**Visit note: student sound lab, one noise-cancelling quadcopter**

The lab enters an engineering contest and needs a quadcopter that quietens itself. Four microphones listen to the rotors, and a loudspeaker on board plays the inverted sound. They need one craft, this year only, and will repair and rewire it themselves.

**They supply**
- Sound computer: 85 x 56 mm, 2.75 mm holes on 58 x 49, 2 x 20 header at 2.54 pitch, 5 V.
- Oval loudspeaker: 88 x 57 mm, 29 mm high, 100 g, 8 ohm, M4 thread in the back of its magnet.
- Signal-processor module, 55 x 42 mm, that runs their levelling code.

**What it must do**
- Hover for 4 minutes with all of this on board, and lift at least 1.7 times its own weight at full throttle.
- Weigh no more than 1.7 kg ready to fly; the hall sets that limit.
- Pass an 800 mm door, and fit a case 210 mm high inside.
- Cancel the low hum first. They'll measure how much, so we promise no decibels.
- When it drifts slowly into a flat wall, from any direction, the craft must touch before its blades do. It must survive a 25 N knock on its outer edge, straight on, from above or from below.
- Land on a sports-hall floor without marking it. Dry, indoors, 10 to 30 °C.
- Battery change without tools.
- One switch on the craft, and a command from afar, must stop all rotors.

**Money:** €900 for bought parts and outside work. Their own assembly hours are free.

**Who makes it:** our prototype shop, with lathes, mills, a router, a laser cutter, a press brake, welding and filament printers. Our usual suppliers do circuit boards, powder and resin printing, castings, moulding, anodising, foam and hobby parts.

# The design

## What the hum and the weight ask for

I plan on 1.4 kg, and allow 1.5 kg once every lead is in. That is 14.7 N, or 3.7 N a rotor in hover.

One speaker can only cancel a rotor that is close to it in wavelengths, so the blade tone must be low. An 8 inch, two-blade propeller hovers at about 7,000 rpm: 117 turns a second, a tone of 233 Hz and a wavelength of 1.47 m. With the motors 235 mm from the centre, the speaker sits a sixth of a wavelength away.

The other load case is the 25 N knock at the outer edge, 347 mm from the centre. It bends an arm at its root about five times as hard as full thrust.

## Main choices

| Choice | Taken | Alternative | Why it loses |
|---|---|---|---|
| Propeller | 8 inch | 5 inch | For equal lift, speed rises by (8/5)² to 17,900 rpm; the tone is near 600 Hz and the speaker 0.4 wavelength away |
| Motor diagonal | 470 mm | 300 mm | Blade tips pass 3 mm from the battery's cover, and the pack slides out only with a blade turned aside |
| Battery | above the hub | under it | The hub is 38.5 mm above the floor; a 32.5 mm case leaves 6 mm for a hard landing |
| Arm | two upright plates and a flat web | square aluminium tube | No heavier, but needs a milled motor seat and hub clamps, for one craft |
| Blade protection | outward sector | full ring | A flat wall always arrives within 45° of some arm; a 127° sector covers that |
| Speaker | on a metal bridge | on the sound board | The board would ring near 175 Hz, the rotors' top speed (estimate) |

## Rotors: torque against motor

The motors drive directly, with no gears. A 1,200 rpm/V motor gives 60/(2π × 1,200) = 0.008 N m an ampere.

| | Speed | Torque needed | Motor gives |
|---|---|---|---|
| Hover | 7,000 rpm | 0.046 N m | 0.09 N m continuous |
| Full throttle | 10,500 rpm | 0.10 N m | 0.115 N m at 15 A |

Full throttle is above the continuous rating, so it is for bursts. Two 3.17 x 8 x 4 ball bearings carry the shaft, and a clip under a washer at its lower end takes the lift, about 7.7 N. Front and rear rotors turn clockwise and have left-hand threads, so that drag tightens every propeller nut.

## Arms that take the knock

Each arm has two 2 mm plates, 21 mm over their outsides. At the waist they are 21 mm deep. Beside the first web slot the knock gives 25 × (347 − 63) = 7,100 N mm; over 212 mm³ that is about 33.5 MPa.

The web is the critical piece, since past its last tab it alone carries motor and guard. There the knock gives 25 × 132 = 3,300 N mm on a section 16.3 wide and 3.2 thick: 119 MPa, against some 350 MPa for glass laminate. At 2 mm it would see 305 MPa, which is too close.

The guard's arc has a radius of 112 mm against 101.5 mm at the blade tip. It is clamped under the motor, 2.4 mm thick. Four M3 x 10 screws pass web and guard and end 2.6 mm below the windings; M3 x 12 would leave only 0.6 mm.

The arms stand dry in the hub, so that a broken one can be changed. The slots leave 0.2 mm of play, which over 25 mm of tabs would let a motor swing by 0.2 × 206 / 25 = 1.6 mm. Brass shims, 0.1 mm thick, on both faces of every side plate take that up. Along the arm 0.1 mm each way is left.

## The tower in the middle

Five 30 mm posts carry the battery case. They pass the flight board through 8 mm holes without touching it. That board lies on four soft pads alone and should swing at about 60 Hz, half the hover speed, which keeps most of the vibration from the inertial module.

The case holds a three-cell, 2,400 mAh pack. The computer is screwed to its four ears, and the sound board plugs in above. The aluminium bridge stands on three of the computer's holes and holds the speaker by its M4 thread. Nylon would be some forty times less stiff.

The stop toggle lies on the sound board's front edge, and its lever reaches out past the speaker's rim. Up is on; pressed down, it stops the rotors. Two thin leads join it to the flight board.

## Pieces and processes for one craft

€900 rules out moulds, dies and moulded carbon. Every flat piece of the frame is therefore glass laminate, routed by the board supplier.

| Piece | Count | Material | Process, and what it asks |
|---|---|---|---|
| Hub plates, side plates, webs, guards | 2, 8, 4, 4 | FR4 | routed; round reliefs in the corners of slots and tabs |
| Hub posts, arm spacers | 4, 8 | aluminium 6061-T6 | turned from bar, tapped at both ends |
| Speaker bridge | 1 | aluminium 6061-T6 | milled from two sides, anodised |
| Battery case | 1 | PA12 | powder printed; needs no supports in its tunnel |
| Feet, battery block | 4, 1 | foam | routed from block |
| Lid, door, soft pads | 1, 1, 10 | foam | cut from sheet |
| Speaker pad | 1 | acetal | cut from sheet |
| Flight, sound and microphone boards | 1, 1, 4 | FR4 | etched and soldered |

Motors, propellers, adapters, 25 A speed controllers, regulator, battery, plugs, standoffs and shim strip are stock parts.

## Current and leads

Four motors at 15 A draw 60 A. The pack gives 2.4 × 30 = 72 A, and the fuse is 60 A. Each controller's plug has two 9 A pins a pole. The battery leads rise through the hub's centre, with a grommet in the lower plate. On the clockwise arms two motor leads cross. The speaker's plug has 2 mm pitch and the 5 V plug beside it 2.5, so they can't be swapped.

Motor current disturbs the compass. The flight board's power planes are slit, so that the current doesn't cross under it. The compass must be calibrated with the speaker fitted.

## Building and servicing it

1. Bond and screw each arm together round its web, and bond the brass shims to its plates. Stand the four arms dry in the lower hub plate, and close the hub.
2. Fit guards and motors, then pads, flight board, controllers, feet and microphones.
3. Build the tower aside, set it through the flight board, and screw its posts from below, through 7 mm holes in the lower hub plate.
4. Fit the fuse and sound leads, solder the toggle's two leads to the sound board, and tape the microphone leads down to the arms. Then fit the propellers, and the pack last.

To change the pack, pull its plug, peel the strap open and slide the pack out. It is 79 mm long and has 88 mm between the tower and the nearest blade tip.

To change an arm, free its leads, and on the rear arm the regulator too. Take out the four screws under the lower hub plate, lower that plate with the fuse, and draw the arm down.

## Check against the brief

- **Hover, 4 min:** to be tested. 80% of 2.4 Ah at about 24 A gives 4.8 min.
- **Lift, 1.7 times weight:** to be tested. 4 × 7.7 / 14.7 = 2.1; about 1.9 as the pack sags.
- **Mass, 1.7 kg:** to be weighed; estimate 1.4 kg, up to 1.5 kg with all leads.
- **Door, 800 mm:** met, 694 mm over the guards.
- **Case, 210 mm:** met, 185 mm.
- **Hum:** to be tested. Above some 600 Hz one speaker can't follow four rotors in all directions.
- **Wall before blades:** met from every side in level flight, by 10.5 mm. The guards lie well below the blades, so past about 13° of tilt the tips touch first. They don't keep fingers out either, so the craft must fly inside a net, its rotors may start only by radio from outside it, and bench runs go without propellers.
- **Knock, 25 N:** on the arm's own line, arm and web hold by calculation. The guard and the dry hub joint are to be tested, and so is a knock to one side of that line, which also twists the web.
- **Floor:** met, only foam touches it.
- **Dry hall, 10 to 30 °C:** not shown. Measure how hot pack, controllers and motors get in a full hover at 30 °C, and how far the pack sags at 10 °C.
- **Battery without tools:** met.
- **Stop:** the switch is met: a toggle beside the speaker cuts the supply to all four drives, and a hand comes to it from above the blades. Its lever stays above 155 mm and the blades reach 114 mm, which leaves 155 − 114 = 41 mm; the nearest tip passes 89 mm to the side. On the flight board the hand would have to go through a 129 mm gap between blades. The radio command, which ends their pulses, is to be tested with the lab's code. Even so, use the radio first.
- **€900:** not costed. Stock drives, one laminate for the frame and no tooling serve it, but bought parts and outside work must be priced before we order.

Weak spots: each arm's plates and web are bonded, so a broken one can't be changed alone. The lab does its own repairs, so the whole arm comes out: its tabs stand dry in the hub, shimmed against their play, and that joint needs the knock test too. The toggle's leads are soldered, so the tower can't be taken off without an iron. The motors' peak current sits at the fuse's rating, and the electronics come on top. That stays open: before release, read from the fuse's time curve how long a burst it bears, and have the lab's code cap the throttle to suit. The microphone leads keep 50 mm from the tips where they pass the blades' height, but they start some 23 mm under the blades and must stay taped to the arms; the model doesn't show that tape. The compass still sees some motor current; its heading error must be measured against throttle, and corrected in the code or the compass moved.

I won't release the craft for flight until the net and radio start are in place.

design.py (build123d, millimetres) builds the pieces and their assembly, and ends with product, the parts list, where each made piece names the folder of its shop programs. Its other words: bodies: what moves as one, the first standing still; joins: how the copies of a body hold; joints: a tree, each at 0 in the pose drawn; cables: drawn only; order: each copy with the way it comes from, and how far; show: about six seconds of the product at work; yearly: how many are made in a year; spec: the ratings, loads, sizes and flows of such a product; drives: what moves each axis; balances: it walks, flies, swims or balances. Part 1 of 3:

FILE: design.py
"""A hand-built quadcopter with four microphones and a noise-cancelling speaker."""
import math

from build123d import *


# ---------------------------------------------------------------- sizes
# An arm is drawn along +X from the craft's centre; heights are above the floor.
ARM_ANGLES = (90, 0, 270, 180)  # 1 front, 2 right, 3 rear, 4 left
BLADE_ANGLES = (36, 60, 179, 74)
MOTOR_R = 235
PLATE = 2  # side plates and hub: black glass laminate
WEB_T = 3.2  # the same laminate; the web alone carries motor and guard beyond its last tab
GUARD_T = 2.4  # the same laminate; the guard's modes (68, 72, 147 and 295 Hz) lie clear of hover (117 Hz) and its blade tone (233 Hz)
SLOT_PLAY = 0.2
RELIEF_R = 0.85  # the cutter's run-out in the corners of tabs and slots
M25_CLEAR, M3_CLEAR, M4_CLEAR = 2.7, 3.2, 4.3
TAPE_W, TAPE_T = 19, 0.3  # two layers

ARM_W, ARM_TOP, ARM_ROOT, ARM_TIP = 21, 64.5, 12.5, 225
ARM_INSIDE = ARM_W - 2 * PLATE
ROOT_Z, WAIST_Z, BELLY_Z, CHIN_Z = 40.5, 43.5, 37, 47.5
WAIST_X, BELLY_X, CHIN_X, NOSE_R = (56, 80), (100, 160), 223, 15
HUB_TABS, HUB_TAB_L = (20, 37), 8
MOTOR_Z = 63.5
GUARD_Z = MOTOR_Z - GUARD_T
WEB_Z, WEB_W = GUARD_Z - WEB_T, ARM_INSIDE - SLOT_PLAY
WEB_ROOT, WEB_TABS, WEB_TAB_L = 42, (68, 121, 170, 209), 10
LEDGE_X = (218, 221)  # the side plate's top edge drops here, and its nose carries the motor's seat
WEB_SLOTS, WEB_SLOT = (135, 142, 149, 156), (11, 3)
VENT_X, VENT_PITCH, VENT_COUNT, VENT_ROWS, VENT, VENT_LEAN = 146, 5.5, 6, (50.5, 44), (5.2, 2.4), 70
SPACER_X, SPACER_Z = (50, 208), 53.5
POST_D, POST_THREAD = 6.35, 6

HUB_REACH, HUB_LOBE, HUB_TONGUE, HUB_HOLE, HUB_POST_XY, ACCESS_D = 46, 26, 55, 22, 24, 7
HUB_POST_L = ARM_TOP - ROOT_Z
GROMMET_D, GROMMET_BORE, GROMMET_LIP = 26, 17, 1.5
HUB_TOP = ARM_TOP + PLATE
SHIM_W = 6
SHIM_YS = (-ARM_W / 2 - SLOT_PLAY / 4, SLOT_PLAY / 4 - ARM_INSIDE / 2, ARM_INSIDE / 2 - SLOT_PLAY / 4, ARM_W / 2 + SLOT_PLAY / 4)  # on both faces of both side plates

SEAT_D, SEAT_NOSE_W, GUARD_SCREW_X = 30, 14, 19
SEAT_HOLE = 8  # clears the shaft's clip
MOTOR_HOLES = [(r * math.cos(math.radians(a)), r * math.sin(math.radians(a)))  # 28 mm outrunner: M3 on 16 and 19
               for r, a in ((8, 45), (9.5, 135), (8, 225), (9.5, 315))]
GUARD_R, GUARD_W, SPOKE_W, STRUT_APEX, STRUT_ANGLE, GUARD_SLOT_W = 112, 10, 6.5, -8, 60, 3.6
STRUT_SLOTS = ((28, 18), (50, 18), (75, 23))  # middle and length, from the apex
ARC_SLOTS, ARC_SLOT_SPAN = (12, 31, 50), 13
GUARD_TAPES, SPOKE_TAPE_X = (50, 24, -25, -54), 37

MOTOR_D, SHAFT_D, SHAFT_TOP = 27.8, 3.17, 45
BASE_H, BASE_FLOOR, TUBE_D, TUBE_TOP = 7, 4, 10, 23
BEARING_D, BEARING_W, BEARING_Z, BALL_R, BALL_PITCH = 8, 4, (1.5, 19), 0.65, 2.8
TEETH, STATOR_D, STATOR_Z, STATOR_H, TOOTH_W = 12, 22.2, 10.5, 12, 1.6
POLES, AIR_GAP = 14, 0.3
CAN_Z, CAN_TOP, CAN_WALL, CAP_CROWN, CAP_TOP, CAP_HUB_D, CAP_VENTS = 7.8, 24.5, 1, 28.5, 32.5, 9, 5
CAP_VENT_AT, CAP_VENT_L, CAP_VENT_R, CAP_VENT_LEAN = 6.5, 4, (1.7, 2.9), 50

COLLET_Z, COLLET_L, COLLET_D, STUD_D, STUD_PITCH, TAPER_L = 97, 23, 7.2, 5, 0.8, 7
COLLET_BORE, COLLET_DEPTH, SLIT_W, SLIT_L, STUD_THREAD = 3.18, 13, 0.5, 9, 9
RING_LIFT, RING_H, RING_D, RING_FLANGE_D, RING_BORE = 1, 7.5, 9, 11.5, 5.2
RING_TAPER_H = TAPER_L * (COLLET_D - RING_BORE) / (COLLET_D - STUD_D) - RING_LIFT
PROP_Z, PROP_HUB_D, PROP_HUB_H = COLLET_Z + RING_LIFT + RING_H, 12.5, 7
NUT_Z, NUT_H, NUT_D, NUT_FLANGE_D, NUT_FLANGE_H, NUT_BARREL = PROP_Z + PROP_HUB_H, 19, 11.5, 13, 2, 8
NUT_TIP_R, TOMMY_D, TOMMY_Z = 3.2, 2, 14.5
NUT_THREAD, NUT_DRILL = 9.2, 10.8
NUT_SWEEP = 2 * math.atan((NUT_D / 2 - NUT_TIP_R) / (NUT_H - NUT_TIP_R - NUT_BARREL))  # of the flank, up to where it meets the tip's radius
NUT_SHOULDER = (NUT_TIP_R * math.cos(NUT_SWEEP), NUT_H - NUT_TIP_R * (1 - math.sin(NUT_SWEEP)))
NUT_FLANK_R = (NUT_SHOULDER[1] - NUT_BARREL) / math.sin(NUT_SWEEP)
# radius, leading edge, trailing edge, blade angle, thickness
BLADE = ((3.5, 3.5, -3.5, 12, 4.4), (12, 5, -3, 27, 3.6), (25, 10, -3.5, 29, 2.6), (42, 12.5, -7, 23, 2.1), (60, 12.5, -8.5, 17, 1.8),
         (78, 11.5, -8.5, 13, 1.5), (91, 9, -7, 11, 1.1), (98, 6.5, -5.8, 10, 0.9), (101.5, 2, -5, 10, 0.6))

FOOT_X, FOOT_L, FOOT_W, FOOT_H, FOOT_ROUND, WAVES, WAVE_H = 121.5, 78, 48, 42, 10, 3, 6
STRAP_END_Z, STRAP_KNEE_Z = 16, 53
ESC_X, ESC_W, ESC_L, ESC_H, ESC_R, SLEEVE = 92, 25, 62, 9, 2.5, 0.4
ESC_BOARD_Z, ESC_PAD_Y, ESC_LEAD_Z = 3.1, 26, ARM_TOP + 5.8
STRIP_X = (57, 140)
BEC_X, BEC_W, BEC_L = 67.5, 22, 48
WRAP_D, WRAP_BORE, BULLET_L, BULLET_D = 11, 8, 22, 4.8

PCB = 1.6
MIC_X, MIC_X_REAR, MIC_L, MIC_W, MIC_PAD_L, MIC_PAD_H = 190, 172, 32, 18, 20, 4
MIC_Z, MIC_TAPE_X = ARM_TOP + MIC_PAD_H, 1.5
CAPSULE_D, CAPSULE_L, CAPSULE_X, CAPSULE_RIM = 9.7, 6.5, 11.3, 0.8
LEG_BACK, LEG_Z, LEG, PIN_HOLE_D = 2.2, 2.8, 0.6, 1  # the capsule's legs turn down this far behind its can

PAD_X, PAD_SIDE, PAD_H = 45, 20, 3
SIDE_PAD_L = 32  # the left and right pads reach further under the board
FLIGHT_L, FLIGHT_W, FLIGHT_Z = 76, 94, HUB_TOP + PAD_H
FLIGHT_TOP = FLIGHT_Z + PCB
DECK_POST_X, DECK_POST_Y = 30, 15.5
BRIGHT_POSTS = [(-DECK_POST_X, 0), (DECK_POST_X, 0), (DECK_POST_X, DECK_POST_Y)]
BLACK_POSTS = [(-DECK_POST_X, side * DECK_POST_Y) for side in (-1, 1)]
DECK_POSTS = BRIGHT_POSTS + BLACK_POSTS
POST_PASS_D = 8  # the posts pass through the flight board without touching it
POWER_Y, POWER_PITCH, POWER_W, POWER_D, POWER_H, POWER_OUT = 38.5, 4.2, 13.8, 12.8, 10, 10  # Molex Mini-Fit Jr, 2 x 3
POWER_ROWS, POWER_CORNERS = (13.9, 19.4), ((-1, 1), (1, 1), (1, -1), (-1, -1))  # its pins behind the mouth; each arm's corner
PEG_BACK, PEG_D, POWER_HOLE_D, BATTERY_HOLE_D = 6.6, 3, 1.8, 3.75
SIGNAL_PITCH, SIGNAL_D, SIGNAL_H, SIGNAL_OUT = 2.5, 7.9, 4.9, 3  # Molex SPOX 5268 and 5264
PH_PITCH, PH_W, PH_D, PH_H, PH_OUT = 2, 5.9, 7.6, 4.8, 2  # JST S2B-PH-K and PHR-2 for the speaker, so that its lead and the 5 V lead can't be swapped
PIN_PITCH, PIN, SOCKET_H = 2.54, 0.64, 8.5
CONTACT_GRIP = 0.03  # by how much a plug or pin spreads its socket
DSP_AT, DSP_L, DSP_W, DSP_ROW_X, DSP_PINS = (0, -2), 55, 42, 17.78, 20
TOGGLE_AT, TOGGLE_BODY = (26, 19), (8.2, 5.1, 9)  # it lies on the sound board's front edge, so that a hand reaches it from above the blades
TOGGLE_PADS, TOGGLE_LEADS, RETURN_AT = (-27, 27.7), (-13, 26), (-14, -31.5)  # the toggle's leads run from the flight board's pads to the sound board's
COIL_AT, COIL = (-9.5, -39.5), (10, 5.5)
IMU_AT, RADIO_AT, IMU_PAD_Y, FEED_Y, BATTERY_PAD_X = (7, 31), (-9, 31), 42, -16, 6
PLANE_SLIT_AT, PLANE_SLIT_W = (1.5, 6), 1  # both power planes are slit from here to the front edge, so that the motors' current doesn't cross under the compass
MODULE_Z, MODULE_LIFT = FLIGHT_TOP + SOCKET_H, 1.5

DECK_POST_H, DECK_POST_THREAD, BEAM_W, BEAM_H = 30, 8, 10, 5
DECK_Z = HUB_TOP + DECK_POST_H + BEAM_H
BLOCK_L, BLOCK_W, BLOCK_Z, BLOCK_TOP, BLOCK_R, ARCH_X, FOAM_T = 91, 50, 92, 134, 6, (11, 28), 4
CASE_L, CASE_W, CASE_WALL, CASE_R = BLOCK_L - 2 * FOAM_T, BLOCK_W - 2 * FOAM_T, 1.5, 5.5
DECK_SINK = (6.5, 4)  # the screws' heads lie in wells, far under the pack
CASE_VENTS, CASE_VENT = (13, 20), (28, 4)
EAR_D, EAR_ROOT, EAR_SINK = 7.5, 15, (5.2, 1.6)
BATTERY_L, BATTERY_W, BATTERY_H, BATTERY_R, BATTERY_Z = 79, 37, 28, 4, DECK_Z + CASE_WALL
RIB_W, RIB_PLAY, RIB_Z = 2, 0.2, (7, 21)  # ribs guide the pack and keep air beside it
BATTERY_END = CASE_WALL - CASE_L / 2 + BATTERY_L
BELT_W, BELT_T, BAR_W, BAR_H = 16, 1.2, 3, (4, 2.5)  # the battery's strap, and the bars that it goes round
BAR_X, BAR_Z = CASE_L / 2 - BELT_T - BAR_W, (DECK_Z - BAR_H[0], BLOCK_TOP - CASE_WALL)
BELT_SLOT_X, BELT_SLOT_W = BAR_X - BELT_T - 0.6, BELT_W + 1
LEAD_Y, LEAD_Z, BALANCE_Z, DOOR_NOTCH = 13.5, (125, 120), 112, (10.5, 109, 129)  # where the pack's leads leave it
BALANCE, BALANCE_AT = (5.7, 12.3, 7.5), (55, LEAD_Y, 72)  # JST XH, 4 ways, on 40 mm of free lead
FUSE = (8.3, 41, 12)  # MIDI
FUSE_AT, FUSE_BAND_Y, FUSE_BAND_W = (-14, -46, ROOT_Z - PLATE - FUSE[2] / 2), -37, 26
PLUG_AT, PLUG_L, PLUG_W, PLUG_H = (65, 28, 79), 26, 13.5, 8
PLUG_POLE, PLUG_CUP, BATTERY_LEAD = 3, 5, 4

PI_L, PI_W, PI_Z, PI_HOLE_D = 85, 56, BLOCK_TOP + FOAM_T, 2.75  # Raspberry Pi 2: holes on 58 x 49
PI_TOP = PI_Z + PCB
PI_HOLES = [(x, y) for y in (24.5, -24.5) for x in (-19, 39)]
HAT_X, HAT_L, HAT_LIFT, GPIO_Y = 10, 65, 14, -24.5
HAT_Z = PI_TOP + HAT_LIFT
HAT_TOP = HAT_Z + PCB
HAT_MICS = ((-1, 4), (1, -2.5), (1, -14.5), (-1, -14.5))  # the edge and y of each arm's plug
HAT_FEED_Y, HAT_SPEAKER_Y = 8, 17
TAIL_H, TAIL_PAD_W, TAIL_PAD_H = 0.8, 7, 2  # the socket's clipped tails, and the foam that keeps the tape off them

SPEAKER_X = 9
SPEAKER_PAD_D, SPEAKER_PAD_H, POLE_THREAD = 26, 1, 8  # an M4 screw from below holds the speaker by its pole
BRIDGE_LEGS, BRIDGE_POSTS = PI_HOLES[:3], PI_HOLES[:2]  # the bridge stands on three of the computer's holes, and two of its legs go on up to the sound board
BRIDGE_KNEE = (PI_HOLES[2][0], -18)  # it turns here to pass the header's end
BRIDGE_LEG_D, BRIDGE_HUB_D, BRIDGE_BOSS_D, BRIDGE_R = 6, 11, 9, 5
BRIDGE_LOW, BRIDGE_STEP, BRIDGE_TOP = 4.5, 7, 11  # above the computer's board; the side arm steps up over its audio and camera sockets
M25_CORE, FOOT_THREAD, HEAD_THREAD = 2.05, 5.5, 7.5
SPEAKER_Z = HAT_TOP + SPEAKER_PAD_H
SPEAKER_L, SPEAKER_W, SPEAKER_HOLES, CUP_D, CUP_H, FLANGE_Z, STEEL = 88, 57, (77, 47), 31, 12, 26, 0.6
OVAL, CONE_R, ROLL_W, COIL_D = (34, 4), 17, 4, 14  # OVAL: between the centres of the cone's corners
TINSEL_R, TINSEL_ANGLE, TINSEL_RISE = 20, 20, 5.2

UP = (Align.CENTER, Align.CENTER, Align.MIN)


# ---------------------------------------------------------------- shared sketches
def polar(radius, angle):
    return radius * math.cos(math.radians(angle)), radius * math.sin(math.radians(angle))


def mortise(length, thickness):
    """A slot for a plate's tab, with a relief in each corner."""
    length, width, inset = length + SLOT_PLAY, thickness + SLOT_PLAY, RELIEF_R * math.sqrt(2)
    with BuildSketch() as slot:
        Rectangle(length, width)
        with GridLocations(length - inset, width - inset, 2, 2):
            Circle(RELIEF_R)
    return slot.sketch


def tab_reliefs(middles, length, edge, side):
    """Centres of the reliefs at the roots of the tabs that stand out from the line y = edge."""
    out = RELIEF_R / math.sqrt(2)
    return [(x + end * (length / 2 + out), edge + side * out) for x in middles for end in (-1, 1)]


def tape_loop(right_half, left_half=None):
    """The section of a tape band round an outline, which is symmetric unless both halves are given: its outside and its inside."""
    with BuildSketch() as inside:
        Polygon(*right_half, *[(-y, z) for y, z in reversed(left_half or right_half)], align=None)
    with BuildSketch() as outside:
        add(inside.sketch)
        offset(amount=TAPE_T)
    return outside.sketch, inside.sketch


def tape_run(path):
    """The section of an open strip of tape that lies on the left of a line."""
    with BuildSketch() as strip:
        with BuildLine():
            add(path)
            offset(amount=TAPE_T, side=Side.LEFT)
        make_face()
    return strip.sketch


def oval(radius):
    with BuildSketch() as shape:
        RectangleRounded(OVAL[0] + 2 * radius, OVAL[1] + 2 * radius, radius)
    return shape.sketch


def neck(diameter):
    """A near circle with the corners of an oval, to loft from."""
    with BuildSketch() as shape:
        RectangleRounded(diameter, diameter, diameter / 2 - 0.3)
    return shape.sketch


def teardrop(length, small, large):
    """From a small circle at the origin to a large one along X."""
    flare = 90 + math.degrees(math.asin((large - small) / length))
    near, far = Vector(polar(small, flare)), Vector(length, 0) + Vector(polar(large, flare))
    with BuildSketch() as shape:
        with BuildLine():
            ThreePointArc(near, (-small, 0), (near.X, -near.Y))
            Line((near.X, -near.Y), (far.X, -far.Y))
            ThreePointArc((far.X, -far.Y), (length + large, 0), far)
            Line(far, near)
        make_face()
    return shape.sketch


def keel(x):
    """Height of the side plate's lower edge, outboard of the foot."""
    return BELLY_Z + max(x - BELLY_X[1], 0) * (CHIN_Z - BELLY_Z) / (CHIN_X - BELLY_X[1])


# ---------------------------------------------------------------- frame
def make_side_plate():
    """Drawn flat: x along the arm, y the height above the floor."""
    with BuildPart() as plate:
        with BuildSketch() as outline:
            Polygon((ARM_ROOT, ROOT_Z), (HUB_REACH, ROOT_Z), *[(x, WAIST_Z) for x in WAIST_X], *[(x, BELLY_Z) for x in BELLY_X],
                    (CHIN_X, CHIN_Z), (ARM_TIP, WEB_Z), (LEDGE_X[1], WEB_Z), (LEDGE_X[0], ARM_TOP), (ARM_ROOT, ARM_TOP), align=None)
            fillet(outline.vertices().sort_by_distance((CHIN_X, CHIN_Z))[0], NOSE_R)
            fillet(outline.vertices().filter_by(lambda v: v.X in WAIST_X), NOSE_R)
            fillet(outline.vertices().sort_by_distance((LEDGE_X[1], WEB_Z))[0], 1)
            with Locations(*[(x, (ROOT_Z + ARM_TOP) / 2) for x in HUB_TABS]):
                Rectangle(HUB_TAB_L, ARM_TOP - ROOT_Z + 2 * PLATE)
            with Locations(*tab_reliefs(HUB_TABS, HUB_TAB_L, ARM_TOP, 1), *tab_reliefs(HUB_TABS, HUB_TAB_L, ROOT_Z, -1)):
                Circle(RELIEF_R, mode=Mode.SUBTRACT)
            with Locations(*[(x, WEB_Z + WEB_T / 2) for x in WEB_TABS]):
                add(mortise(WEB_TAB_L, WEB_T), mode=Mode.SUBTRACT)
            with Locations(*[(VENT_X + k * VENT_PITCH, z) for k in range(VENT_COUNT) for z in VENT_ROWS]):
                SlotOverall(*VENT, rotation=VENT_LEAN, mode=Mode.SUBTRACT)
        extrude(amount=PLATE)
        with Locations(*[(x, SPACER_Z, PLATE) for x in SPACER_X]):
            Hole(M3_CLEAR / 2)
    return plate.part


def make_arm_web():
    """The flat web between the side plates; its end is the motor's seat."""
    with BuildPart() as web:
        with BuildSketch():
            with Locations((WEB_ROOT, 0)):
                Rectangle(MOTOR_R - WEB_ROOT, WEB_W, align=(Align.MIN, Align.CENTER))
            with Locations((MOTOR_R, 0)):
                Circle(SEAT_D / 2)
            with Locations((MOTOR_R + GUARD_SCREW_X / 2, 0)):
                SlotCenterToCenter(GUARD_SCREW_X, SEAT_NOSE_W)
            with Locations(*[(x, 0) for x in WEB_TABS]):
                Rectangle(WEB_TAB_L, ARM_W)
            with Locations(*[at for side in (-1, 1) for at in tab_reliefs(WEB_TABS, WEB_TAB_L, side * WEB_W / 2, side)]):
                Circle(RELIEF_R, mode=Mode.SUBTRACT)
            with Locations(*[(x, 0) for x in WEB_SLOTS]):
                SlotOverall(*WEB_SLOT, rotation=90, mode=Mode.SUBTRACT)
        extrude(amount=WEB_T)
        with Locations((MOTOR_R, 0, WEB_T)):
            Hole(SEAT_HOLE / 2)
            with Locations(*MOTOR_HOLES, (GUARD_SCREW_X, 0)):
                Hole(M3_CLEAR / 2)
    return web.part


def make_guard():
    """Drawn round the motor's axis."""
    mid_r = GUARD_R - GUARD_W / 2
    apex_off = STRUT_APEX * math.sin(math.radians(STRUT_ANGLE))
    strut_l = math.sqrt(mid_r ** 2 - apex_off ** 2) - STRUT_APEX * math.cos(math.radians(STRUT_ANGLE))
    corner = Vector(STRUT_APEX, 0) + Vector(polar(strut_l, STRUT_ANGLE))
    half_span = math.degrees(math.atan2(corner.Y, corner.X))
    struts = [Location((STRUT_APEX, 0), side * STRUT_ANGLE) for side in (-1, 1)]
    with BuildPart() as guard:
        with BuildSketch() as outline:
            SlotArc(CenterArc((0, 0), mid_r, -half_span, 2 * half_span, mode=Mode.PRIVATE), GUARD_W)
            with Locations(*struts):
                Rectangle(strut_l, GUARD_W, align=(Align.MIN, Align.CENTER))
            Rectangle(mid_r, SPOKE_W, align=(Align.MIN, Align.CENTER))
            Circle(SEAT_D / 2)
            with Locations((GUARD_SCREW_X / 2, 0)):
                SlotCenterToCenter(GUARD_SCREW_X, SEAT_NOSE_W - 2)
            windows = outline.face().inner_wires()
            fillet([corner for window in windows for corner in window.vertices() if not SEAT_D / 2 + 1 < Vector(corner).length < SEAT_D], 1)
            for middle, length in STRUT_SLOTS:
                with Locations(*[strut * Pos(middle, 0) for strut in struts]):
                    SlotOverall(length, GUARD_SLOT_W, mode=Mode.SUBTRACT)
            for angle in [side * a for a in ARC_SLOTS for side in (-1, 1)]:
                SlotArc(CenterArc((0, 0), mid_r, angle - ARC_SLOT_SPAN / 2, ARC_SLOT_SPAN, mode=Mode.PRIVATE), GUARD_SLOT_W, mode=Mode.SUBTRACT)
        extrude(amount=GUARD_T)
        with Locations((0, 0, GUARD_T)):
            Hole(SEAT_HOLE / 2)
            with Locations(*MOTOR_HOLES, (GUARD_SCREW_X, 0), (corner.X, corner.Y), (corner.X, -corner.Y)):
                Hole(M3_CLEAR / 2)
    return guard.part


def hub_plate(tongue, post_hole):
    with BuildPart() as plate:
        with BuildSketch() as outline:
            corners = [Vector(HUB_REACH, side * HUB_LOBE / 2).rotate(Axis.Z, a) for a in range(0, 360, 90) for side in (-1, 1)]
            Polygon(*[(c.X, c.Y) for c in corners], align=None)
            if tongue:
                Rectangle(2 * tongue, HUB_LOBE)
                Rectangle(HUB_LOBE, 2 * tongue)
            fillet(outline.vertices(), 3)
            with PolarLocations(0, 4):
                with Locations(*[(x, side * (ARM_W - PLATE) / 2) for x in HUB_TABS for side in (-1, 1)]):
                    add(mortise(HUB_TAB_L, PLATE), mode=Mode.SUBTRACT)
        extrude(amount=PLATE)
        with Locations((0, 0, PLATE)):
            Hole(HUB_HOLE / 2)
            with GridLocations(2 * HUB_POST_XY, 2 * HUB_POST_XY, 2, 2):
                Hole(M3_CLEAR / 2)
            with Locations(*DECK_POSTS):
                Hole(post_hole / 2)
    return plate.part


def make_hub_top():
    return hub_plate(HUB_TONGUE, M3_CLEAR)


def make_hub_bottom():
    """Its wide holes let a driver through to the screws of the deck posts."""
    return hub_plate(0, ACCESS_D)


def tapped_post(length):
    with BuildPart() as post:
        Cylinder(POST_D / 2, length, align=UP)
        chamfer(post.edges().filter_by(GeomType.CIRCLE), 0.3)
        with Locations(Plane.XY.offset(length), Plane.XY.rotated((180, 0, 0))):
            Hole(1.5, POST_THREAD)  # M3
        Hole(1.25)
    return post.part


def make_hub_post():
    return tapped_post(HUB_POST_L)


def make_arm_spacer():
    return tapped_post(ARM_INSIDE)


def make_tab_shim():
    """Takes up the play of a side plate's tabs in both hub plates; it is bonded to the side plate alone."""
    with BuildPart() as shim:
        Box(SHIM_W, SLOT_PLAY / 2, HUB_TOP - ROOT_Z + PLATE, align=UP)
    return shim.part


def make_grommet():
    with BuildPart() as grommet:
        with Locations((0, 0, -GROMMET_LIP)):
            Cylinder(GROMMET_D / 2, PLATE + 2 * GROMMET_LIP, align=UP)
        Hole(GROMMET_BORE / 2)
        fillet(grommet.edges().filter_by(GeomType.CIRCLE), 1)
        with BuildSketch():
            Circle(GROMMET_D)
            Circle(HUB_HOLE / 2, mode=Mode.SUBTRACT)
        extrude(amount=PLATE, mode=Mode.SUBTRACT)
    return grommet.part


def make_foot():
    """Egg-crate foam; its peaks run across as ribs"""
    step = FOOT_L / WAVES / 4
    wave_r = (step ** 2 + (WAVE_H / 2) ** 2) / WAVE_H
    heights = (0, WAVE_H / 2, WAVE_H, WAVE_H / 2)
    wave = [(-FOOT_L / 2 + k * step, heights[k % 4]) for k in range(4 * WAVES + 1)]
    with BuildPart() as foot:
        with BuildSketch(Plane.XZ):
            with BuildLine():
                for k in range(4 * WAVES):
                    RadiusArc(wave[k], wave[k + 1], wave_r if k % 4 in (1, 2) else -wave_r)
                Polyline(wave[-1], (FOOT_L / 2, FOOT_H), (-FOOT_L / 2, FOOT_H), wave[0])
            make_face()
        extrude(amount=FOOT_W / 2, both=True)
        fillet(foot.edges().filter_by(Axis.X).group_by(Axis.Z)[-1], FOOT_ROUND)
        with Locations((0, 0, BELLY_Z)):
            Box(FOOT_L, ARM_W, FOOT_H, align=UP, mode=Mode.SUBTRACT)
    return foot.part


# ---------------------------------------------------------------- motor (bought; z from its mounting face)
def make_motor_base():
    with BuildPart() as base:
        Cylinder(MOTOR_D / 2, BASE_H, align=UP)
        chamfer(base.edges().sort_by(Axis.Z)[0], 1.8)
        with Locations((0, 0, BASE_FLOOR)):
            Cylinder(MOTOR_D / 2 - CAN_WALL, BASE_H, align=UP, mode=Mode.SUBTRACT)
        Cylinder(TUBE_D / 2, TUBE_TOP, align=UP)
        Cylinder(BEARING_D / 2, BEARING_Z[0] + BEARING_W, align=UP, mode=Mode.SUBTRACT)
        with Locations((0, 0, TUBE_TOP)):
            CounterBoreHole(BEARING_D / 2 - 0.7, BEARING_D / 2, BEARING_W)
        with Locations((0, 0, BASE_FLOOR)):
            with Locations(*MOTOR_HOLES):
                Hole(1.5)
            with Locations(*[polar(9.5, a) for a in (0, 90, 270)]):
                Hole(2)
        with Locations((-MOTOR_D / 2, 0, 0)):
            Box(14, 7.6, BASE_H - 1, align=UP, mode=Mode.SUBTRACT)  # the leads' way out
    return base.part


def make_motor_stator():
    with BuildPart() as stator:
        with BuildSketch(Plane.XY.offset(STATOR_Z)):
            Circle(STATOR_D / 2)
            Circle(STATOR_D / 2 - 1, mode=Mode.SUBTRACT)
            with PolarLocations(STATOR_D / 2, TEETH, start_angle=180 / TEETH):
                Rectangle(4, 1.3, mode=Mode.SUBTRACT)
            with PolarLocations(8.2, TEETH):
                Rectangle(4.6, TOOTH_W)
            Circle(6.2)
            Circle(TUBE_D / 2, mode=Mode.SUBTRACT)
        extrude(amount=STATOR_H)
    return stator.part


def make_motor_winding():
    """Twelve coils, and under them the ring of their connections."""
    with BuildPart() as winding:
        with BuildSketch(Plane.YZ.offset(6.5)):
            with Locations((0, STATOR_Z + STATOR_H / 2)):
                RectangleRounded(3.3, STATOR_H + 3, 1.4)
                Rectangle(TOOTH_W, STATOR_H, mode=Mode.SUBTRACT)
        coil = extrude(amount=3.3, mode=Mode.PRIVATE)
        with PolarLocations(0, TEETH):
            add(coil)
        with BuildSketch(Plane.XY.offset(STATOR_Z - 3.5)):
            Circle(9.4)
            Circle(6.9, mode=Mode.SUBTRACT)
        extrude(amount=2.6)
    return winding.part


def make_bearing_outer():
    with BuildPart() as ring:
        Cylinder(BEARING_D / 2, BEARING_W, align=UP)
        Cylinder(2.45, BEARING_W, align=UP, mode=Mode.SUBTRACT)
        with Locations((0, 0, BEARING_W / 2)):
            Cylinder(BALL_PITCH + BALL_R + 0.04, 2 * BALL_R + 0.08, mode=Mode.SUBTRACT)
    return ring.part


def make_bearing_inner():
    """With its row of balls, drawn as one ring."""
    with BuildPart() as ring:
        Cylinder(2.4, BEARING_W, align=UP)
        with Locations((0, 0, BEARING_W / 2)):
            Torus(BALL_PITCH, BALL_R)
        Hole(SHAFT_D / 2)
    return ring.part


def make_motor_can():
    with BuildPart() as can:
        with BuildSketch(Plane.XY.offset(CAN_Z)):
            Circle(MOTOR_D / 2)
            Circle(MOTOR_D / 2 - CAN_WALL, mode=Mode.SUBTRACT)
        extrude(amount=CAN_TOP - CAN_Z)
    return can.part


def make_motor_magnet():
    with BuildPart() as magnet:
        with BuildSketch(Plane.XZ):
            with Locations((STATOR_D / 2 + AIR_GAP, STATOR_Z)):
                Rectangle(MOTOR_D / 2 - CAN_WALL - STATOR_D / 2 - AIR_GAP, STATOR_H, align=(Align.MIN, Align.MIN))
        revolve(axis=Axis.Z, revolution_arc=0.8 * 360 / POLES)
    return magnet.part


def make_motor_cap():
    rim, spigot, hub = MOTOR_D / 2, MOTOR_D / 2 - CAN_WALL, CAP_HUB_D / 2
    with BuildPart() as cap:
        with BuildSketch(Plane.XZ):
            Polygon((SHAFT_D / 2, TUBE_TOP), (2.3, TUBE_TOP), (2.3, CAN_TOP), (hub, CAN_TOP + 1.5), (spigot - 1.2, CAN_TOP), (spigot - 1.2, TUBE_TOP),
                    (spigot, TUBE_TOP), (spigot, CAN_TOP), (rim, CAN_TOP), (rim, CAN_TOP + 0.8), (hub + 3, CAP_CROWN), (hub, CAP_CROWN),
                    (hub, CAP_TOP - 0.5), (hub - 0.5, CAP_TOP), (SHAFT_D / 2, CAP_TOP), align=None)
        revolve(axis=Axis.Z)
        with BuildSketch(Plane.XY.offset(CAN_TOP - 0.2)):
            with PolarLocations(CAP_VENT_AT, CAP_VENTS):
                add(teardrop(CAP_VENT_L, *CAP_VENT_R), rotation=CAP_VENT_LEAN)
        extrude(amount=CAP_TOP - CAN_TOP, mode=Mode.SUBTRACT)
    return cap.part


def make_motor_shaft():
    with BuildPart() as shaft:
        with Locations((0, 0, -0.5)):
            Cylinder(SHAFT_D / 2, SHAFT_TOP + 0.5, align=UP)
        chamfer(shaft.edges().filter_by(GeomType.CIRCLE), 0.3)
        with BuildSketch(Plane.XY.offset(BEARING_Z[0] - 1)):
            Circle(SHAFT_D)
            Circle(1.15, mode=Mode.SUBTRACT)
        extrude(amount=0.6, mode=Mode.SUBTRACT)
    return shaft.part


def make_motor_washer():
    with BuildPart() as washer:
        with Locations((0, 0, BEARING_Z[0] - 0.4)):
            Cylinder(2.35, 0.4, align=UP)
        Hole(SHAFT_D / 2)
    return washer.part


def make_motor_clip():
    with BuildPart() as clip:  # DIN 6799, 2.3
        with BuildSketch(Plane.XY.offset(BEARING_Z[0] - 1)):
            Circle(3)
            Circle(1.15, mode=Mode.SUBTRACT)
            Polygon((0, 0), (4, -2.6), (4, 2.6), align=None, mode=Mode.SUBTRACT)
        extrude(amount=0.6)
    return clip.part


# ---------------------------------------------------------------- propeller and its adapter (bought)
def taper_d(z):
    """The collet's diameter at a height above its mouth."""
    return COLLET_D - (COLLET_D - STUD_D) * z / TAPER_L


def make_collet():
    """The nut draws its four jaws into the cone ring; 0.8 N m on the nut grips shaft and propeller with six times the motor's peak torque."""
    with BuildPart() as collet:
        with BuildSketch(Plane.XZ):
            Polygon((0, 0), (COLLET_D / 2, 0), (STUD_D / 2, TAPER_L), (STUD_D / 2, COLLET_L - 0.6), (STUD_D / 2 - 0.6, COLLET_L), (0, COLLET_L), align=None)
        revolve(axis=Axis.Z)
        with Locations(Plane.XY.rotated((180, 0, 0))):
            CounterSinkHole(COLLET_BORE / 2, COLLET_BORE / 2 + 0.3, COLLET_DEPTH, 90)
        with PolarLocations(0, 2, angular_range=180):
            Box(2 * COLLET_D, SLIT_W, SLIT_L, align=UP, mode=Mode.SUBTRACT)
    return collet.part


def make_left_hand_collet():
    """On the clockwise rotors the thread is left-handed, so that the propeller's drag tightens every nut"""
    return make_collet()


def make_cone_ring():
    with BuildPart() as ring:
        with BuildSketch(Plane.XZ):
            Polygon((taper_d(RING_LIFT) / 2, 0), (RING_D / 2 - 0.3, 0), (RING_D / 2, 0.3), (RING_D / 2, RING_H - 2.5), (RING_FLANGE_D / 2, RING_H - 1),
                    (RING_FLANGE_D / 2, RING_H), (RING_BORE / 2, RING_H), (RING_BORE / 2, RING_TAPER_H), align=None)
        revolve(axis=Axis.Z)
    return ring.part


def make_bullet_nut():
    with BuildPart() as nut:
        with BuildSketch(Plane.XZ):
            with BuildLine():
                barrel = Polyline((0, NUT_H), (0, 0), (NUT_FLANGE_D / 2, 0), (NUT_FLANGE_D / 2, NUT_FLANGE_H - 0.5), (NUT_D / 2, NUT_FLANGE_H + 0.5), (NUT_D / 2, NUT_BARREL))
                RadiusArc(barrel @ 1, NUT_SHOULDER, -NUT_FLANK_R)
                RadiusArc(NUT_SHOULDER, (0, NUT_H), -NUT_TIP_R)
            make_face()
        revolve(axis=Axis.Z)
        with Locations(Plane.XY.rotated((180, 0, 0))):
            Hole(STUD_D / 2, NUT_THREAD)  # M5
            Hole((STUD_D - STUD_PITCH) / 2, NUT_DRILL)
        with Locations(Plane.XZ * Pos(0, TOMMY_Z)):
            Cylinder(TOMMY_D / 2, 2 * NUT_D, mode=Mode.SUBTRACT)
    return nut.part


def make_left_hand_nut():
    return make_bullet_nut()


def propeller(hand):
    """8 x 4.5 inch; hand 1 turns anticlockwise, seen from above."""
    with BuildPart() as blade:
        for radius, lead, trail, angle, thick in BLADE:
            slope, camber = math.tan(math.radians(angle)), 0.04 * (lead - trail)

            def point(along, out):
                y = lead + (trail - lead) * along
                return hand * y, PROP_HUB_H / 2 + (y - (lead + trail) / 2) * slope + 4 * camber * along * (1 - along) + out * thick / 2
            with BuildSketch(Plane.YZ.offset(radius)):
                with BuildLine():
                    Spline(point(1, 0.15), point(0.65, 0.75), point(0.3, 1), point(0.08, 0.7), point(0, 0), point(0.08, -0.7), point(0.3, -1), point(0.65, -0.75), point(1, -0.15))
                    Line(point(1, -0.15), point(1, 0.15))
                make_face()
        loft()
    with BuildPart() as prop:
        Cylinder(PROP_HUB_D / 2, PROP_HUB_H, align=UP)
        with PolarLocations(0, 2):
            add(blade.part)
        Hole(STUD_D / 2 + 0.03)
    return prop.part


def make_propeller_cw():
    return propeller(-1)


def make_propeller_ccw():
    return propeller(1)


# ---------------------------------------------------------------- speed controller and regulator (bought)
def make_esc_sleeve():
    with BuildPart() as sleeve:
        Box(ESC_W, ESC_L, ESC_H, align=UP)
        fillet(sleeve.edges(), ESC_R)
        with BuildPart(mode=Mode.SUBTRACT) as room:
            with Locations((0, 0, SLEEVE)):
                Box(ESC_W - 2 * SLEEVE, ESC_L - 2 * SLEEVE, ESC_H - 2 * SLEEVE, align=UP)
            fillet(room.edges(), ESC_R - SLEEVE)
        with BuildSketch(Plane.XZ):
            with Locations((0, 5.2)):
                RectangleRounded(19, 5.2, 1.5)
        extrude(amount=ESC_L, both=True, mode=Mode.SUBTRACT)
    return sleeve.part


def make_esc_board():
    """Six switches on top, the processor below, a capacitor at the supply end"""
    with BuildPart() as board:
        with BuildSketch(Plane.XY.offset(ESC_BOARD_Z)):
            RectangleRounded(ESC_W - 2 * SLEEVE, ESC_L - 2 * SLEEVE, ESC_R - SLEEVE)  # the sleeve is shrunk on to its edges
        extrude(amount=1.2)
        with Locations((0, -4, ESC_BOARD_Z + 1.2)):
            with GridLocations(6.5, 14, 3, 2):
                Box(5, 9, 2.3, align=UP)
        with Locations((0, 0, SLEEVE)):
            Box(9, 9, ESC_BOARD_Z - SLEEVE, align=UP)
        with Locations((0, 18, 5.9)):
            Cylinder(2.6, 14, rotation=(0, 90, 0))
    return board.part


def make_esc_heat_plate():
    with BuildPart() as plate:
        with Locations((0, -4, ESC_BOARD_Z + 3.5)):
            Box(19, 32, ESC_H - SLEEVE - ESC_BOARD_Z - 3.5, align=UP)
    return plate.part


def make_regulator():
    with BuildPart() as regulator:
        Box(BEC_W, BEC_L, ESC_H, align=UP)
        fillet(regulator.edges().filter_by(Axis.Y), 1.4)
    return regulator.part


# ---------------------------------------------------------------- boards (bare) and what stands on them
def make_flight_board():
    with BuildPart() as board:
        with BuildSketch():
            RectangleRounded(FLIGHT_L, FLIGHT_W, 1)
        extrude(amount=PCB)
        with Locations(*DECK_POSTS):
            Hole(POST_PASS_D / 2)
        with GridLocations(2 * BATTERY_PAD_X, 0, 2, 1):
            Hole(BATTERY_HOLE_D / 2)
        with GridLocations(FLIGHT_L - 2 * PEG_BACK, 2 * POWER_Y, 2, 2):
            with GridLocations(0, 2 * POWER_PITCH, 1, 2):
                Hole(PEG_D / 2)
        for back in POWER_ROWS:
            with GridLocations(FLIGHT_L - 2 * back, 2 * POWER_Y, 2, 2):
                with GridLocations(0, POWER_PITCH, 1, 3):
                    Hole(POWER_HOLE_D / 2)
    return board.part


def make_sound_board():
    with BuildPart() as board:
        with BuildSketch():
            with Locations((HAT_X, 0)):
                RectangleRounded(HAT_L, PI_W, 3)
        extrude(amount=PCB)
        with Locations(*BRIDGE_POSTS):
            Hole(M25_CLEAR / 2)
        with Locations((SPEAKER_X, 0)):
            Hole(M4_CLEAR / 2)
        with Locations((HAT_X, GPIO_Y)):
            with GridLocations(PIN_PITCH, PIN_PITCH, 20, 2):
                Hole(PIN_HOLE_D / 2)
    return board.part


def make_microphone_board():
    with BuildPart() as board:
        with BuildSketch():
            RectangleRounded(MIC_L, MIC_W, 1)
        extrude(amount=PCB)
        with Locations((CAPSULE_X - LEG_BACK, 0)):
            with GridLocations(0, PIN_PITCH, 1, 2):
                Hole(PIN_HOLE_D / 2)
    return board.part


def make_capsule():
    """An electret that lies on the board and faces +X."""
    with BuildPart() as capsule:
        with BuildSketch(Plane.YZ):
            with Locations((0, CAPSULE_D / 2)):
                Circle(CAPSULE_D / 2)
        extrude(amount=CAPSULE_L)
        with Locations(*capsule.faces().filter_by(Axis.X)):
            Hole(CAPSULE_D / 2 - CAPSULE_RIM, 0.3)
    return capsule.part


def make_capsule_back():
    """The insulating plate that closes the can, and the two legs, soldered into the board behind it."""
    with BuildPart() as leg:
        with BuildSketch(Plane.XZ):
            with BuildLine():
                FilletPolyline((0, LEG_Z), (-LEG_BACK, LEG_Z), (-LEG_BACK, -PCB), radius=1)
            trace(line_width=LEG)
        extrude(amount=LEG / 2, both=True)
        with Locations((-LEG_BACK, 0, 0)):
            Cone(0.85, 0.45, 0.7, align=UP)  # solder
    with BuildPart() as back:
        with BuildSketch(Plane.YZ):
            with Locations((0, CAPSULE_D / 2)):
                Circle(CAPSULE_D / 2 - CAPSULE_RIM)
        extrude(amount=0.3)
        with GridLocations(0, PIN_PITCH, 1, 2):
            add(leg.part)
    return back.part


def make_capsule_felt():
    with BuildPart() as felt:
        with BuildSketch(Plane.YZ.offset(CAPSULE_L - 0.3)):
            with Locations((0, CAPSULE_D / 2)):
                Circle(CAPSULE_D / 2 - CAPSULE_RIM)
        extrude(amount=0.4)
    return felt.part


def make_power_header():
    """Right-angle header; its mouth is at x = 0 and faces +X."""
    with BuildPart() as header:
        Box(POWER_D, POWER_W, POWER_H, align=(Align.MAX, Align.CENTER, Align.MIN))
        with Locations((0, 0, POWER_H / 2)):
            Box(2 * 9.6, POWER_W - 2, POWER_H - 2, mode=Mode.SUBTRACT)
        with BuildSketch(Plane.XZ):
            Polygon((-1, POWER_H), (-4, POWER_H + 1.2), (-4, POWER_H), align=None)  # the latch's ramp
        extrude(amount=1.7, both=True)
        with Locations((-PEG_BACK, 0, 0)):
            with GridLocations(0, 2 * POWER_PITCH, 1, 2):
                Cylinder(PEG_D / 2 - 0.1, PCB + 0.5, align=(Align.CENTER, Align.CENTER, Align.MAX))  # locating pegs
        for back, high in zip(POWER_ROWS, ((POWER_H - POWER_PITCH) / 2, (POWER_H + POWER_PITCH) / 2)):
            with GridLocations(0, POWER_PITCH, 1, 3):
                with Locations((-back, 0, -PCB - 1)):
                    Box(1.1, 1.1, high + 1.55 + PCB, align=UP)
                with Locations((-back, 0, high)):
                    Box(back - POWER_D + 1, 1.1, 1.1, align=(Align.MIN, Align.CENTER, Align.CENTER))
    return header.part


def make_power_plug():
    with BuildPart() as plug:
        Box(POWER_OUT, POWER_W, POWER_H, align=(Align.MIN, Align.CENTER, Align.MIN))
        with Locations((0, 0, POWER_H / 2)):
            Box(9.6, POWER_W - 2, POWER_H - 2, align=(Align.MAX, Align.CENTER, Align.CENTER))
        with BuildSketch(Plane.XZ):
            Polygon((3, POWER_H), (4.5, POWER_H), (4.5, POWER_H + 1.4), (8, POWER_H + 2), (8, POWER_H + 3), (-6, POWER_H + 2.3), (-6, POWER_H + 1.3),
                    (-4.8, POWER_H + 0.6), (-4.1, POWER_H + 0.6), (-4.1, POWER_H + 1.3), (3, POWER_H + 1.3), align=None)  # the latch
        extrude(amount=2, both=True)
        with BuildSketch(Plane.YZ.offset(POWER_OUT)):
            with Locations((0, POWER_H / 2)):
                with GridLocations(POWER_PITCH, POWER_PITCH, 3, 2):
                    Rectangle(3.4, 3.4)
        extrude(amount=-2, mode=Mode.SUBTRACT)
    return plug.part


def signal_header(width, depth=SIGNAL_D, height=SIGNAL_H):
    with BuildPart() as header:
        Box(depth, width, height, align=(Align.MAX, Align.CENTER, Align.MIN))
        with Locations((0, 0, height / 2)):
            Box(2 * 5, width - 1.4, height - 1.4, mode=Mode.SUBTRACT)
        with Locations((0, 0, height)):
            Box(2 * 4, 1.2, 1.6, mode=Mode.SUBTRACT)  # the key's way
    return header.part


def signal_plug(ways, width, pitch=SIGNAL_PITCH, out=SIGNAL_OUT, height=SIGNAL_H):
    with BuildPart() as plug:
        with Locations((0, 0, height / 2)):
            Box(5, width - 1.4 + CONTACT_GRIP, height - 1.4 + CONTACT_GRIP, align=(Align.MAX, Align.CENTER, Align.CENTER))
            Box(out, width - 0.4, height - 0.6, align=(Align.MIN, Align.CENTER, Align.CENTER))
        with Locations((0, 0, height - 0.7)):
            Box(3.8, 1, 0.4, align=(Align.MAX, Align.CENTER, Align.MIN))  # key
        with BuildSketch(Plane.YZ.offset(out)):
            with Locations((0, height / 2)):
                with GridLocations(pitch, 0, ways, 1):
                    Rectangle(0.72 * pitch, 2.2)
        extrude(amount=-1, mode=Mode.SUBTRACT)
    return plug.part


def make_signal_header():
    return signal_header(4 * SIGNAL_PITCH)


def make_signal_plug():
    return signal_plug(3, 4 * SIGNAL_PITCH)


def make_feed_header():
    return signal_header(3 * SIGNAL_PITCH)


def make_feed_plug():
    return signal_plug(2, 3 * SIGNAL_PITCH)


def make_speaker_header():
    return signal_header(PH_W, PH_D, PH_H)


def make_speaker_plug():
    return signal_plug(2, PH_W, PH_PITCH, PH_OUT, PH_H)


def pin_socket(pins, rows, height):
    with BuildPart() as socket:
        Box(pins * PIN_PITCH, rows * PIN_PITCH, height, align=UP)
        with Locations((0, 0, height)):
            with GridLocations(PIN_PITCH, PIN_PITCH, pins, rows):
                Box(PIN - CONTACT_GRIP, PIN - CONTACT_GRIP, 2 * 6.5, mode=Mode.SUBTRACT)
    return socket.part


def pin_strip(pins, rows, height):
    """A pin header: its carrier stands on z = 0 and its pins point down."""
    with BuildPart() as strip:
        Box(pins * PIN_PITCH, rows * PIN_PITCH, height, align=UP)
        with GridLocations(PIN_PITCH, PIN_PITCH, pins, rows):
            Box(PIN, PIN, 6, align=(Align.CENTER, Align.CENTER, Align.MAX))
    return strip.part


def make_processor_socket():
    return pin_socket(DSP_PINS, 1, SOCKET_H)


def make_module_socket():
    return pin_socket(4, 1, SOCKET_H)


def make_stacking_socket():
    with BuildPart() as socket:
        add(pin_socket(20, 2, HAT_LIFT - 2.5))
        with GridLocations(PIN_PITCH, PIN_PITCH, 20, 2):
            Box(PIN, PIN, PCB + TAIL_H, align=(Align.CENTER, Align.CENTER, Align.MAX))
    return socket.part


def make_processor_module():
    with BuildPart() as module:
        with Locations(*[Location((side * DSP_ROW_X, 0), 90) for side in (-1, 1)]):
            add(pin_strip(DSP_PINS, 1, MODULE_LIFT))
        with Locations((0, 0, MODULE_LIFT)):
            Box(DSP_W, DSP_L, PCB, align=UP)
        with Locations((0, 0, MODULE_LIFT + PCB)):
            with GridLocations(2 * DSP_ROW_X, 0, 2, 1):
                with GridLocations(0, PIN_PITCH, 1, DSP_PINS):
                    Box(1, 1, 1.2, align=UP)
            with Locations((0, 21)):
                Box(11, 4.6, 3.5, align=UP)  # crystal
            with Locations((-6, -18), (6, -18)):
                Box(6.5, 3.5, 1.6, align=UP)  # core and port regulators
    return module.part


def make_processor_chip():
    with BuildPart() as chip:
        with Locations((0, 2, MODULE_LIFT + PCB)):
            Box(14, 14, 1.4, align=UP)
    return chip.part


def make_inertial_module():
    with BuildPart() as module:
        add(pin_strip(4, 1, MODULE_LIFT))
        with Locations((0, 7, MODULE_LIFT)):
            Box(16, 18, 1.2, align=UP)
        with Locations((0, 8, MODULE_LIFT + 1.2)):
            Box(7, 7, 1, align=UP)
    return module.part


def make_radio_module():
    with BuildPart() as module:
        add(pin_strip(4, 1, 2.5))
        with Locations((0, 0, 2.5)):
            Box(14, 1.2, 18, align=UP)
        with Locations((0, 1.4, 5)):
            Box(11, 1.8, 10, align=UP)
    return module.part


def make_toggle_body():
    with BuildPart() as body:
        Box(*TOGGLE_BODY, align=UP)
    return body.part


def make_toggle_lever():
    with BuildPart() as lever:
        with Locations((0, 0, 9)):
            Cylinder(2.4, 7, align=UP)
        with Locations(Location((0, 0, 14), (0, 12, 0))):
            Cone(0.9, 1.3, 13, align=UP)
    return lever.part


def make_coil():
    """The 5 V regulator's drum inductor."""
    with BuildPart() as coil:
        Cylinder(COIL[0] / 2, COIL[1], align=UP)
        fillet(coil.edges().sort_by(Axis.Z)[-1], 1)
        with Locations((0, 0, COIL[1])):
            Hole(COIL[0] / 4, 0.3)
    return coil.part


def make_deck_post():
    with BuildPart() as post:
        with BuildSketch():
            RegularPolygon(5.5 / 2, 6, major_radius=False)
        extrude(amount=DECK_POST_H)
        with Locations(Plane.XY.offset(DECK_POST_H), Plane.XY.rotated((180, 0, 0))):
            Hole(1.5, DECK_POST_THREAD)
    return post.part


def bridge_beam():
    """The bridge's deep diagonal, widest under the speaker."""
    with BuildSketch() as beam:
        for end in (BRIDGE_LEGS[1], BRIDGE_KNEE):
            reach = Vector(SPEAKER_X, 0) - Vector(end)
            with Locations(Location(end, math.degrees(math.atan2(reach.Y, reach.X)))):
                add(teardrop(reach.length, BRIDGE_LEG_D / 2, BRIDGE_HUB_D / 2))
        SlotCenterPoint((Vector(BRIDGE_KNEE) + Vector(BRIDGE_LEGS[2])) / 2, BRIDGE_KNEE, BRIDGE_LEG_D)
        fillet(beam.vertices().sort_by_distance(Vector(BRIDGE_KNEE) + Vector(BRIDGE_LEG_D / 2, -BRIDGE_LEG_D / 2))[0], BRIDGE_R)
    return beam.sketch


def make_speaker_bridge():
    """Takes the speaker's 100 g off the sound board, which alone would ring at the rotors' top speed (175 Hz); on the bridge it rings above 500 Hz"""
    hub, beam = Vector(SPEAKER_X, 0), bridge_beam()
    with BuildPart() as bridge:
        with BuildSketch(Plane.XY.offset(BRIDGE_LOW)):
            add(beam)
        extrude(amount=BRIDGE_STEP - BRIDGE_LOW)
        with BuildSketch(Plane.XY.offset(BRIDGE_STEP)) as deck:
            add(beam)
            SlotCenterPoint((hub + Vector(BRIDGE_LEGS[0])) / 2, hub, BRIDGE_LEG_D)
            roots = deck.vertices().filter_by(lambda v: all((Vector(v) - Vector(old)).length > 0.01 for old in beam.vertices()))
            fillet(roots.sort_by_distance(hub)[:2], BRIDGE_R)
        extrude(amount=BRIDGE_TOP - BRIDGE_STEP)
        with Locations(*BRIDGE_LEGS):
            Cylinder(BRIDGE_LEG_D / 2, BRIDGE_TOP, align=UP)
        with BuildSketch(Plane.XY.offset(BRIDGE_TOP)):
            with Locations(*BRIDGE_POSTS):
                Circle(BRIDGE_LEG_D / 2)
            with Locations(hub):
                Circle(BRIDGE_BOSS_D / 2)
        extrude(amount=HAT_LIFT - BRIDGE_TOP)
        with Locations(hub):
            Hole(M4_CLEAR / 2)
        with Locations(*[Pos(x, y) * Rot(180, 0, 0) for x, y in BRIDGE_LEGS]):
            Hole(1.25, FOOT_THREAD)  # M2.5
            Hole(M25_CORE / 2)
        with Locations(*[(x, y, HAT_LIFT) for x, y in BRIDGE_POSTS]):
            Hole(1.25, HEAD_THREAD)  # M2.5
    return bridge.part

def foam_pad(length, width, height):
    with BuildPart() as pad:
        with BuildSketch():
            RectangleRounded(length, width, 1)
        extrude(amount=height)
    return pad.part


def make_board_pad():
    """The flight board lies on its four soft pads alone, and swings on them at about 60 Hz, half the rotors' speed in hover."""
    return foam_pad(PAD_SIDE, PAD_SIDE, PAD_H)


def make_side_pad():
    """Drawn round the post that passes through it."""
    with BuildPart() as pad:
        with Locations((PAD_X + (PAD_SIDE - SIDE_PAD_L) / 2 - DECK_POST_X, 0)):
            add(foam_pad(SIDE_PAD_L, PAD_SIDE, PAD_H))
        Hole(POST_PASS_D / 2)
    return pad.part


def make_microphone_pad():
    return foam_pad(MIC_PAD_L, ARM_W - 1, MIC_PAD_H)


def make_inertial_pad():
    return foam_pad(14, 8, SOCKET_H + MODULE_LIFT)


def make_tail_pad():
    return foam_pad(TAPE_W, TAIL_PAD_W, TAIL_PAD_H)


def make_speaker_pad():
    """A hard disc that keeps the steel cup off the sound board's copper."""
    with BuildPart() as pad:
        Cylinder(SPEAKER_PAD_D / 2, SPEAKER_PAD_H, align=UP)
        Hole(M4_CLEAR / 2)
    return pad.part


# ---------------------------------------------------------------- battery
def bay(wall, reach):
    """The battery case seen from above, less a wall: closed and rounded at -X, square at x = reach."""
    with BuildSketch() as shape:
        with Locations((reach, 0)):
            Rectangle(reach + CASE_L / 2 - wall, CASE_W - 2 * wall, align=(Align.MAX, Align.CENTER))
        fillet(shape.vertices().group_by(Axis.X)[0], CASE_R - wall)
    return shape.sketch


def make_battery_case():
    """A hard sleeve inside the foam. The pack slides in from +X with air round it, and the computer is screwed to its four ears"""
    with BuildPart() as case:
        with BuildSketch(Plane.XY.offset(DECK_Z)):
            add(bay(0, CASE_L / 2))
        extrude(amount=BLOCK_TOP - DECK_Z)
        with BuildSketch(Plane.XY.offset(BATTERY_Z)):
            add(bay(CASE_WALL, CASE_L / 2))
        extrude(amount=BLOCK_TOP - CASE_WALL - BATTERY_Z, mode=Mode.SUBTRACT)
        chamfer(case.faces().sort_by(Axis.X)[-1].inner_wires()[0].edges(), 0.6)
        with BuildSketch(Plane.XY.offset(BATTERY_Z - RIB_W / 2)) as ribs:
            face, wall = BATTERY_W / 2 + RIB_PLAY, CASE_W / 2 - CASE_WALL
            Polygon((CASE_R - CASE_L / 2, wall), (CASE_R - CASE_L / 2, face), (DECK_POST_X, face), (BAR_X, wall), align=None)
            mirror(about=Plane.XZ)
        with Locations(*[(0, 0, z) for z in RIB_Z]):
            add(extrude(ribs.sketch, RIB_W, dir=(0, 0, 1), mode=Mode.PRIVATE))
        with Locations((BELT_SLOT_X, 0, DECK_Z)):
            Box(CASE_L, BELT_SLOT_W, BLOCK_TOP - DECK_Z, align=(Align.MIN, Align.CENTER, Align.MIN), mode=Mode.SUBTRACT)
        for z, height in zip(BAR_Z, BAR_H):
            with Locations((BAR_X, 0, z)):
                Box(BAR_W, 2 * EAR_ROOT, height, align=(Align.MIN, Align.CENTER, Align.MIN))
        with Locations(*[(side * DECK_POST_X, 0, DECK_Z - BEAM_H) for side in (-1, 1)]):
            Box(BEAM_W, CASE_W, BEAM_H, align=UP)
        with BuildSketch(Plane.XY.offset(BLOCK_TOP)):
            for x, y in PI_HOLES:
                with Locations((x, y)):
                    Circle(EAR_D / 2)
                with Locations((x, (y + math.copysign(EAR_ROOT, y)) / 2)):
                    Rectangle(EAR_D, abs(y) - EAR_ROOT)
        extrude(amount=PI_Z - BLOCK_TOP)
        with Locations(*[Pos(x, y, BLOCK_TOP) * Rot(180, 0, 0) for x, y in PI_HOLES]):
            CounterBoreHole(M25_CLEAR / 2 + 0.1, EAR_SINK[0] / 2, EAR_SINK[1], PI_Z - BLOCK_TOP)
        with Locations(*[(x, y, BLOCK_TOP) for x, y in DECK_POSTS]):
            Hole(DECK_SINK[0] / 2, CASE_WALL)  # for the driver
        with Locations(*[(x, y, BATTERY_Z) for x, y in DECK_POSTS]):
            CounterBoreHole(M3_CLEAR / 2 + 0.1, DECK_SINK[0] / 2, DECK_SINK[1], CASE_WALL + BEAM_H)
        with BuildSketch(Plane.XY.offset(DECK_Z)):
            with Locations(*[(side * x, 0) for x in CASE_VENTS for side in (-1, 1)]):
                SlotOverall(*CASE_VENT, rotation=90)
        extrude(amount=CASE_WALL, mode=Mode.SUBTRACT)
    return case.part


def make_battery_block():
    with BuildPart() as block:
        with BuildSketch(Plane.XY.offset(BLOCK_Z)):
            RectangleRounded(BLOCK_L, BLOCK_W, BLOCK_R)
            add(bay(0, BLOCK_L), mode=Mode.SUBTRACT)
        extrude(amount=BLOCK_TOP - BLOCK_Z)
        with BuildSketch(Plane.XZ) as arch:
            Polygon((-ARCH_X[1], BLOCK_Z), (ARCH_X[1], BLOCK_Z), (ARCH_X[0], DECK_Z), (-ARCH_X[0], DECK_Z), align=None)
            fillet(arch.vertices().group_by(Axis.Y)[-1], BLOCK_R)
        extrude(amount=BLOCK_W, both=True, mode=Mode.SUBTRACT)
    return block.part


def make_battery_lid():
    """Lies between the case and the computer, and ends short of the strap and the memory card."""
    with BuildPart() as lid:
        with BuildSketch():
            RectangleRounded(BLOCK_L, BLOCK_W, BLOCK_R)
            with Locations((PI_HOLES[1][0] - EAR_D / 2 - 0.5, 0)):
                Rectangle(BLOCK_L, BLOCK_W, align=(Align.MIN, Align.CENTER), mode=Mode.SUBTRACT)
            with Locations(*PI_HOLES[::2]):
                Rectangle(EAR_D + 1, 2 * (PI_HOLES[0][1] - EAR_ROOT) + 1, mode=Mode.SUBTRACT)
        extrude(amount=FOAM_T)
    return lid.part


def make_battery_door():
    """The block's end face, stuck on the strap's outer flap. Drawn flat: x across the craft, y the height above the block's underside."""
    edge, low, high = DOOR_NOTCH
    with BuildPart() as door:
        with BuildSketch():
            Rectangle(CASE_W - 1, BLOCK_TOP - BLOCK_Z, align=(Align.CENTER, Align.MIN))
            with Locations((edge, low - BLOCK_Z)):
                RectangleRounded(CASE_W, high - low, 2, align=(Align.MIN, Align.MIN), mode=Mode.SUBTRACT)  # for the leads
        extrude(amount=FOAM_T)
    return door.part


def make_battery_strap():
    """Goes round the case's two bars and closes on itself over the pack's end"""
    with BuildPart() as strap:
        with BuildSketch(Plane.XZ):
            with Locations((BATTERY_END, BAR_Z[0])):
                Rectangle(CASE_L / 2 - BATTERY_END, BAR_Z[1] - BAR_Z[0], align=(Align.MIN, Align.MIN))
            for z, height in zip(BAR_Z, BAR_H):
                with Locations((BAR_X + BAR_W / 2, z + height / 2)):
                    RectangleRounded(BAR_W + 2 * BELT_T, height + 2 * BELT_T, BELT_T)
                    Rectangle(BAR_W, height, mode=Mode.SUBTRACT)
        extrude(amount=BELT_W / 2, both=True)
    return strap.part


def make_battery():
    with BuildPart() as pack:
        with BuildSketch():
            RectangleRounded(BATTERY_L, BATTERY_W, BATTERY_R)
        extrude(amount=BATTERY_H)
        fillet(pack.edges().group_by(Axis.Z)[0] + pack.edges().group_by(Axis.Z)[-1], 1.5)
    return pack.part


def make_balance_plug():
    with BuildPart() as plug:
        Box(*BALANCE, align=UP)
        with Locations((0, 0, BALANCE[2])):
            with GridLocations(0, SIGNAL_PITCH, 1, 4):
                Box(2.2, 1.8, 2 * 2, mode=Mode.SUBTRACT)
    return plug.part
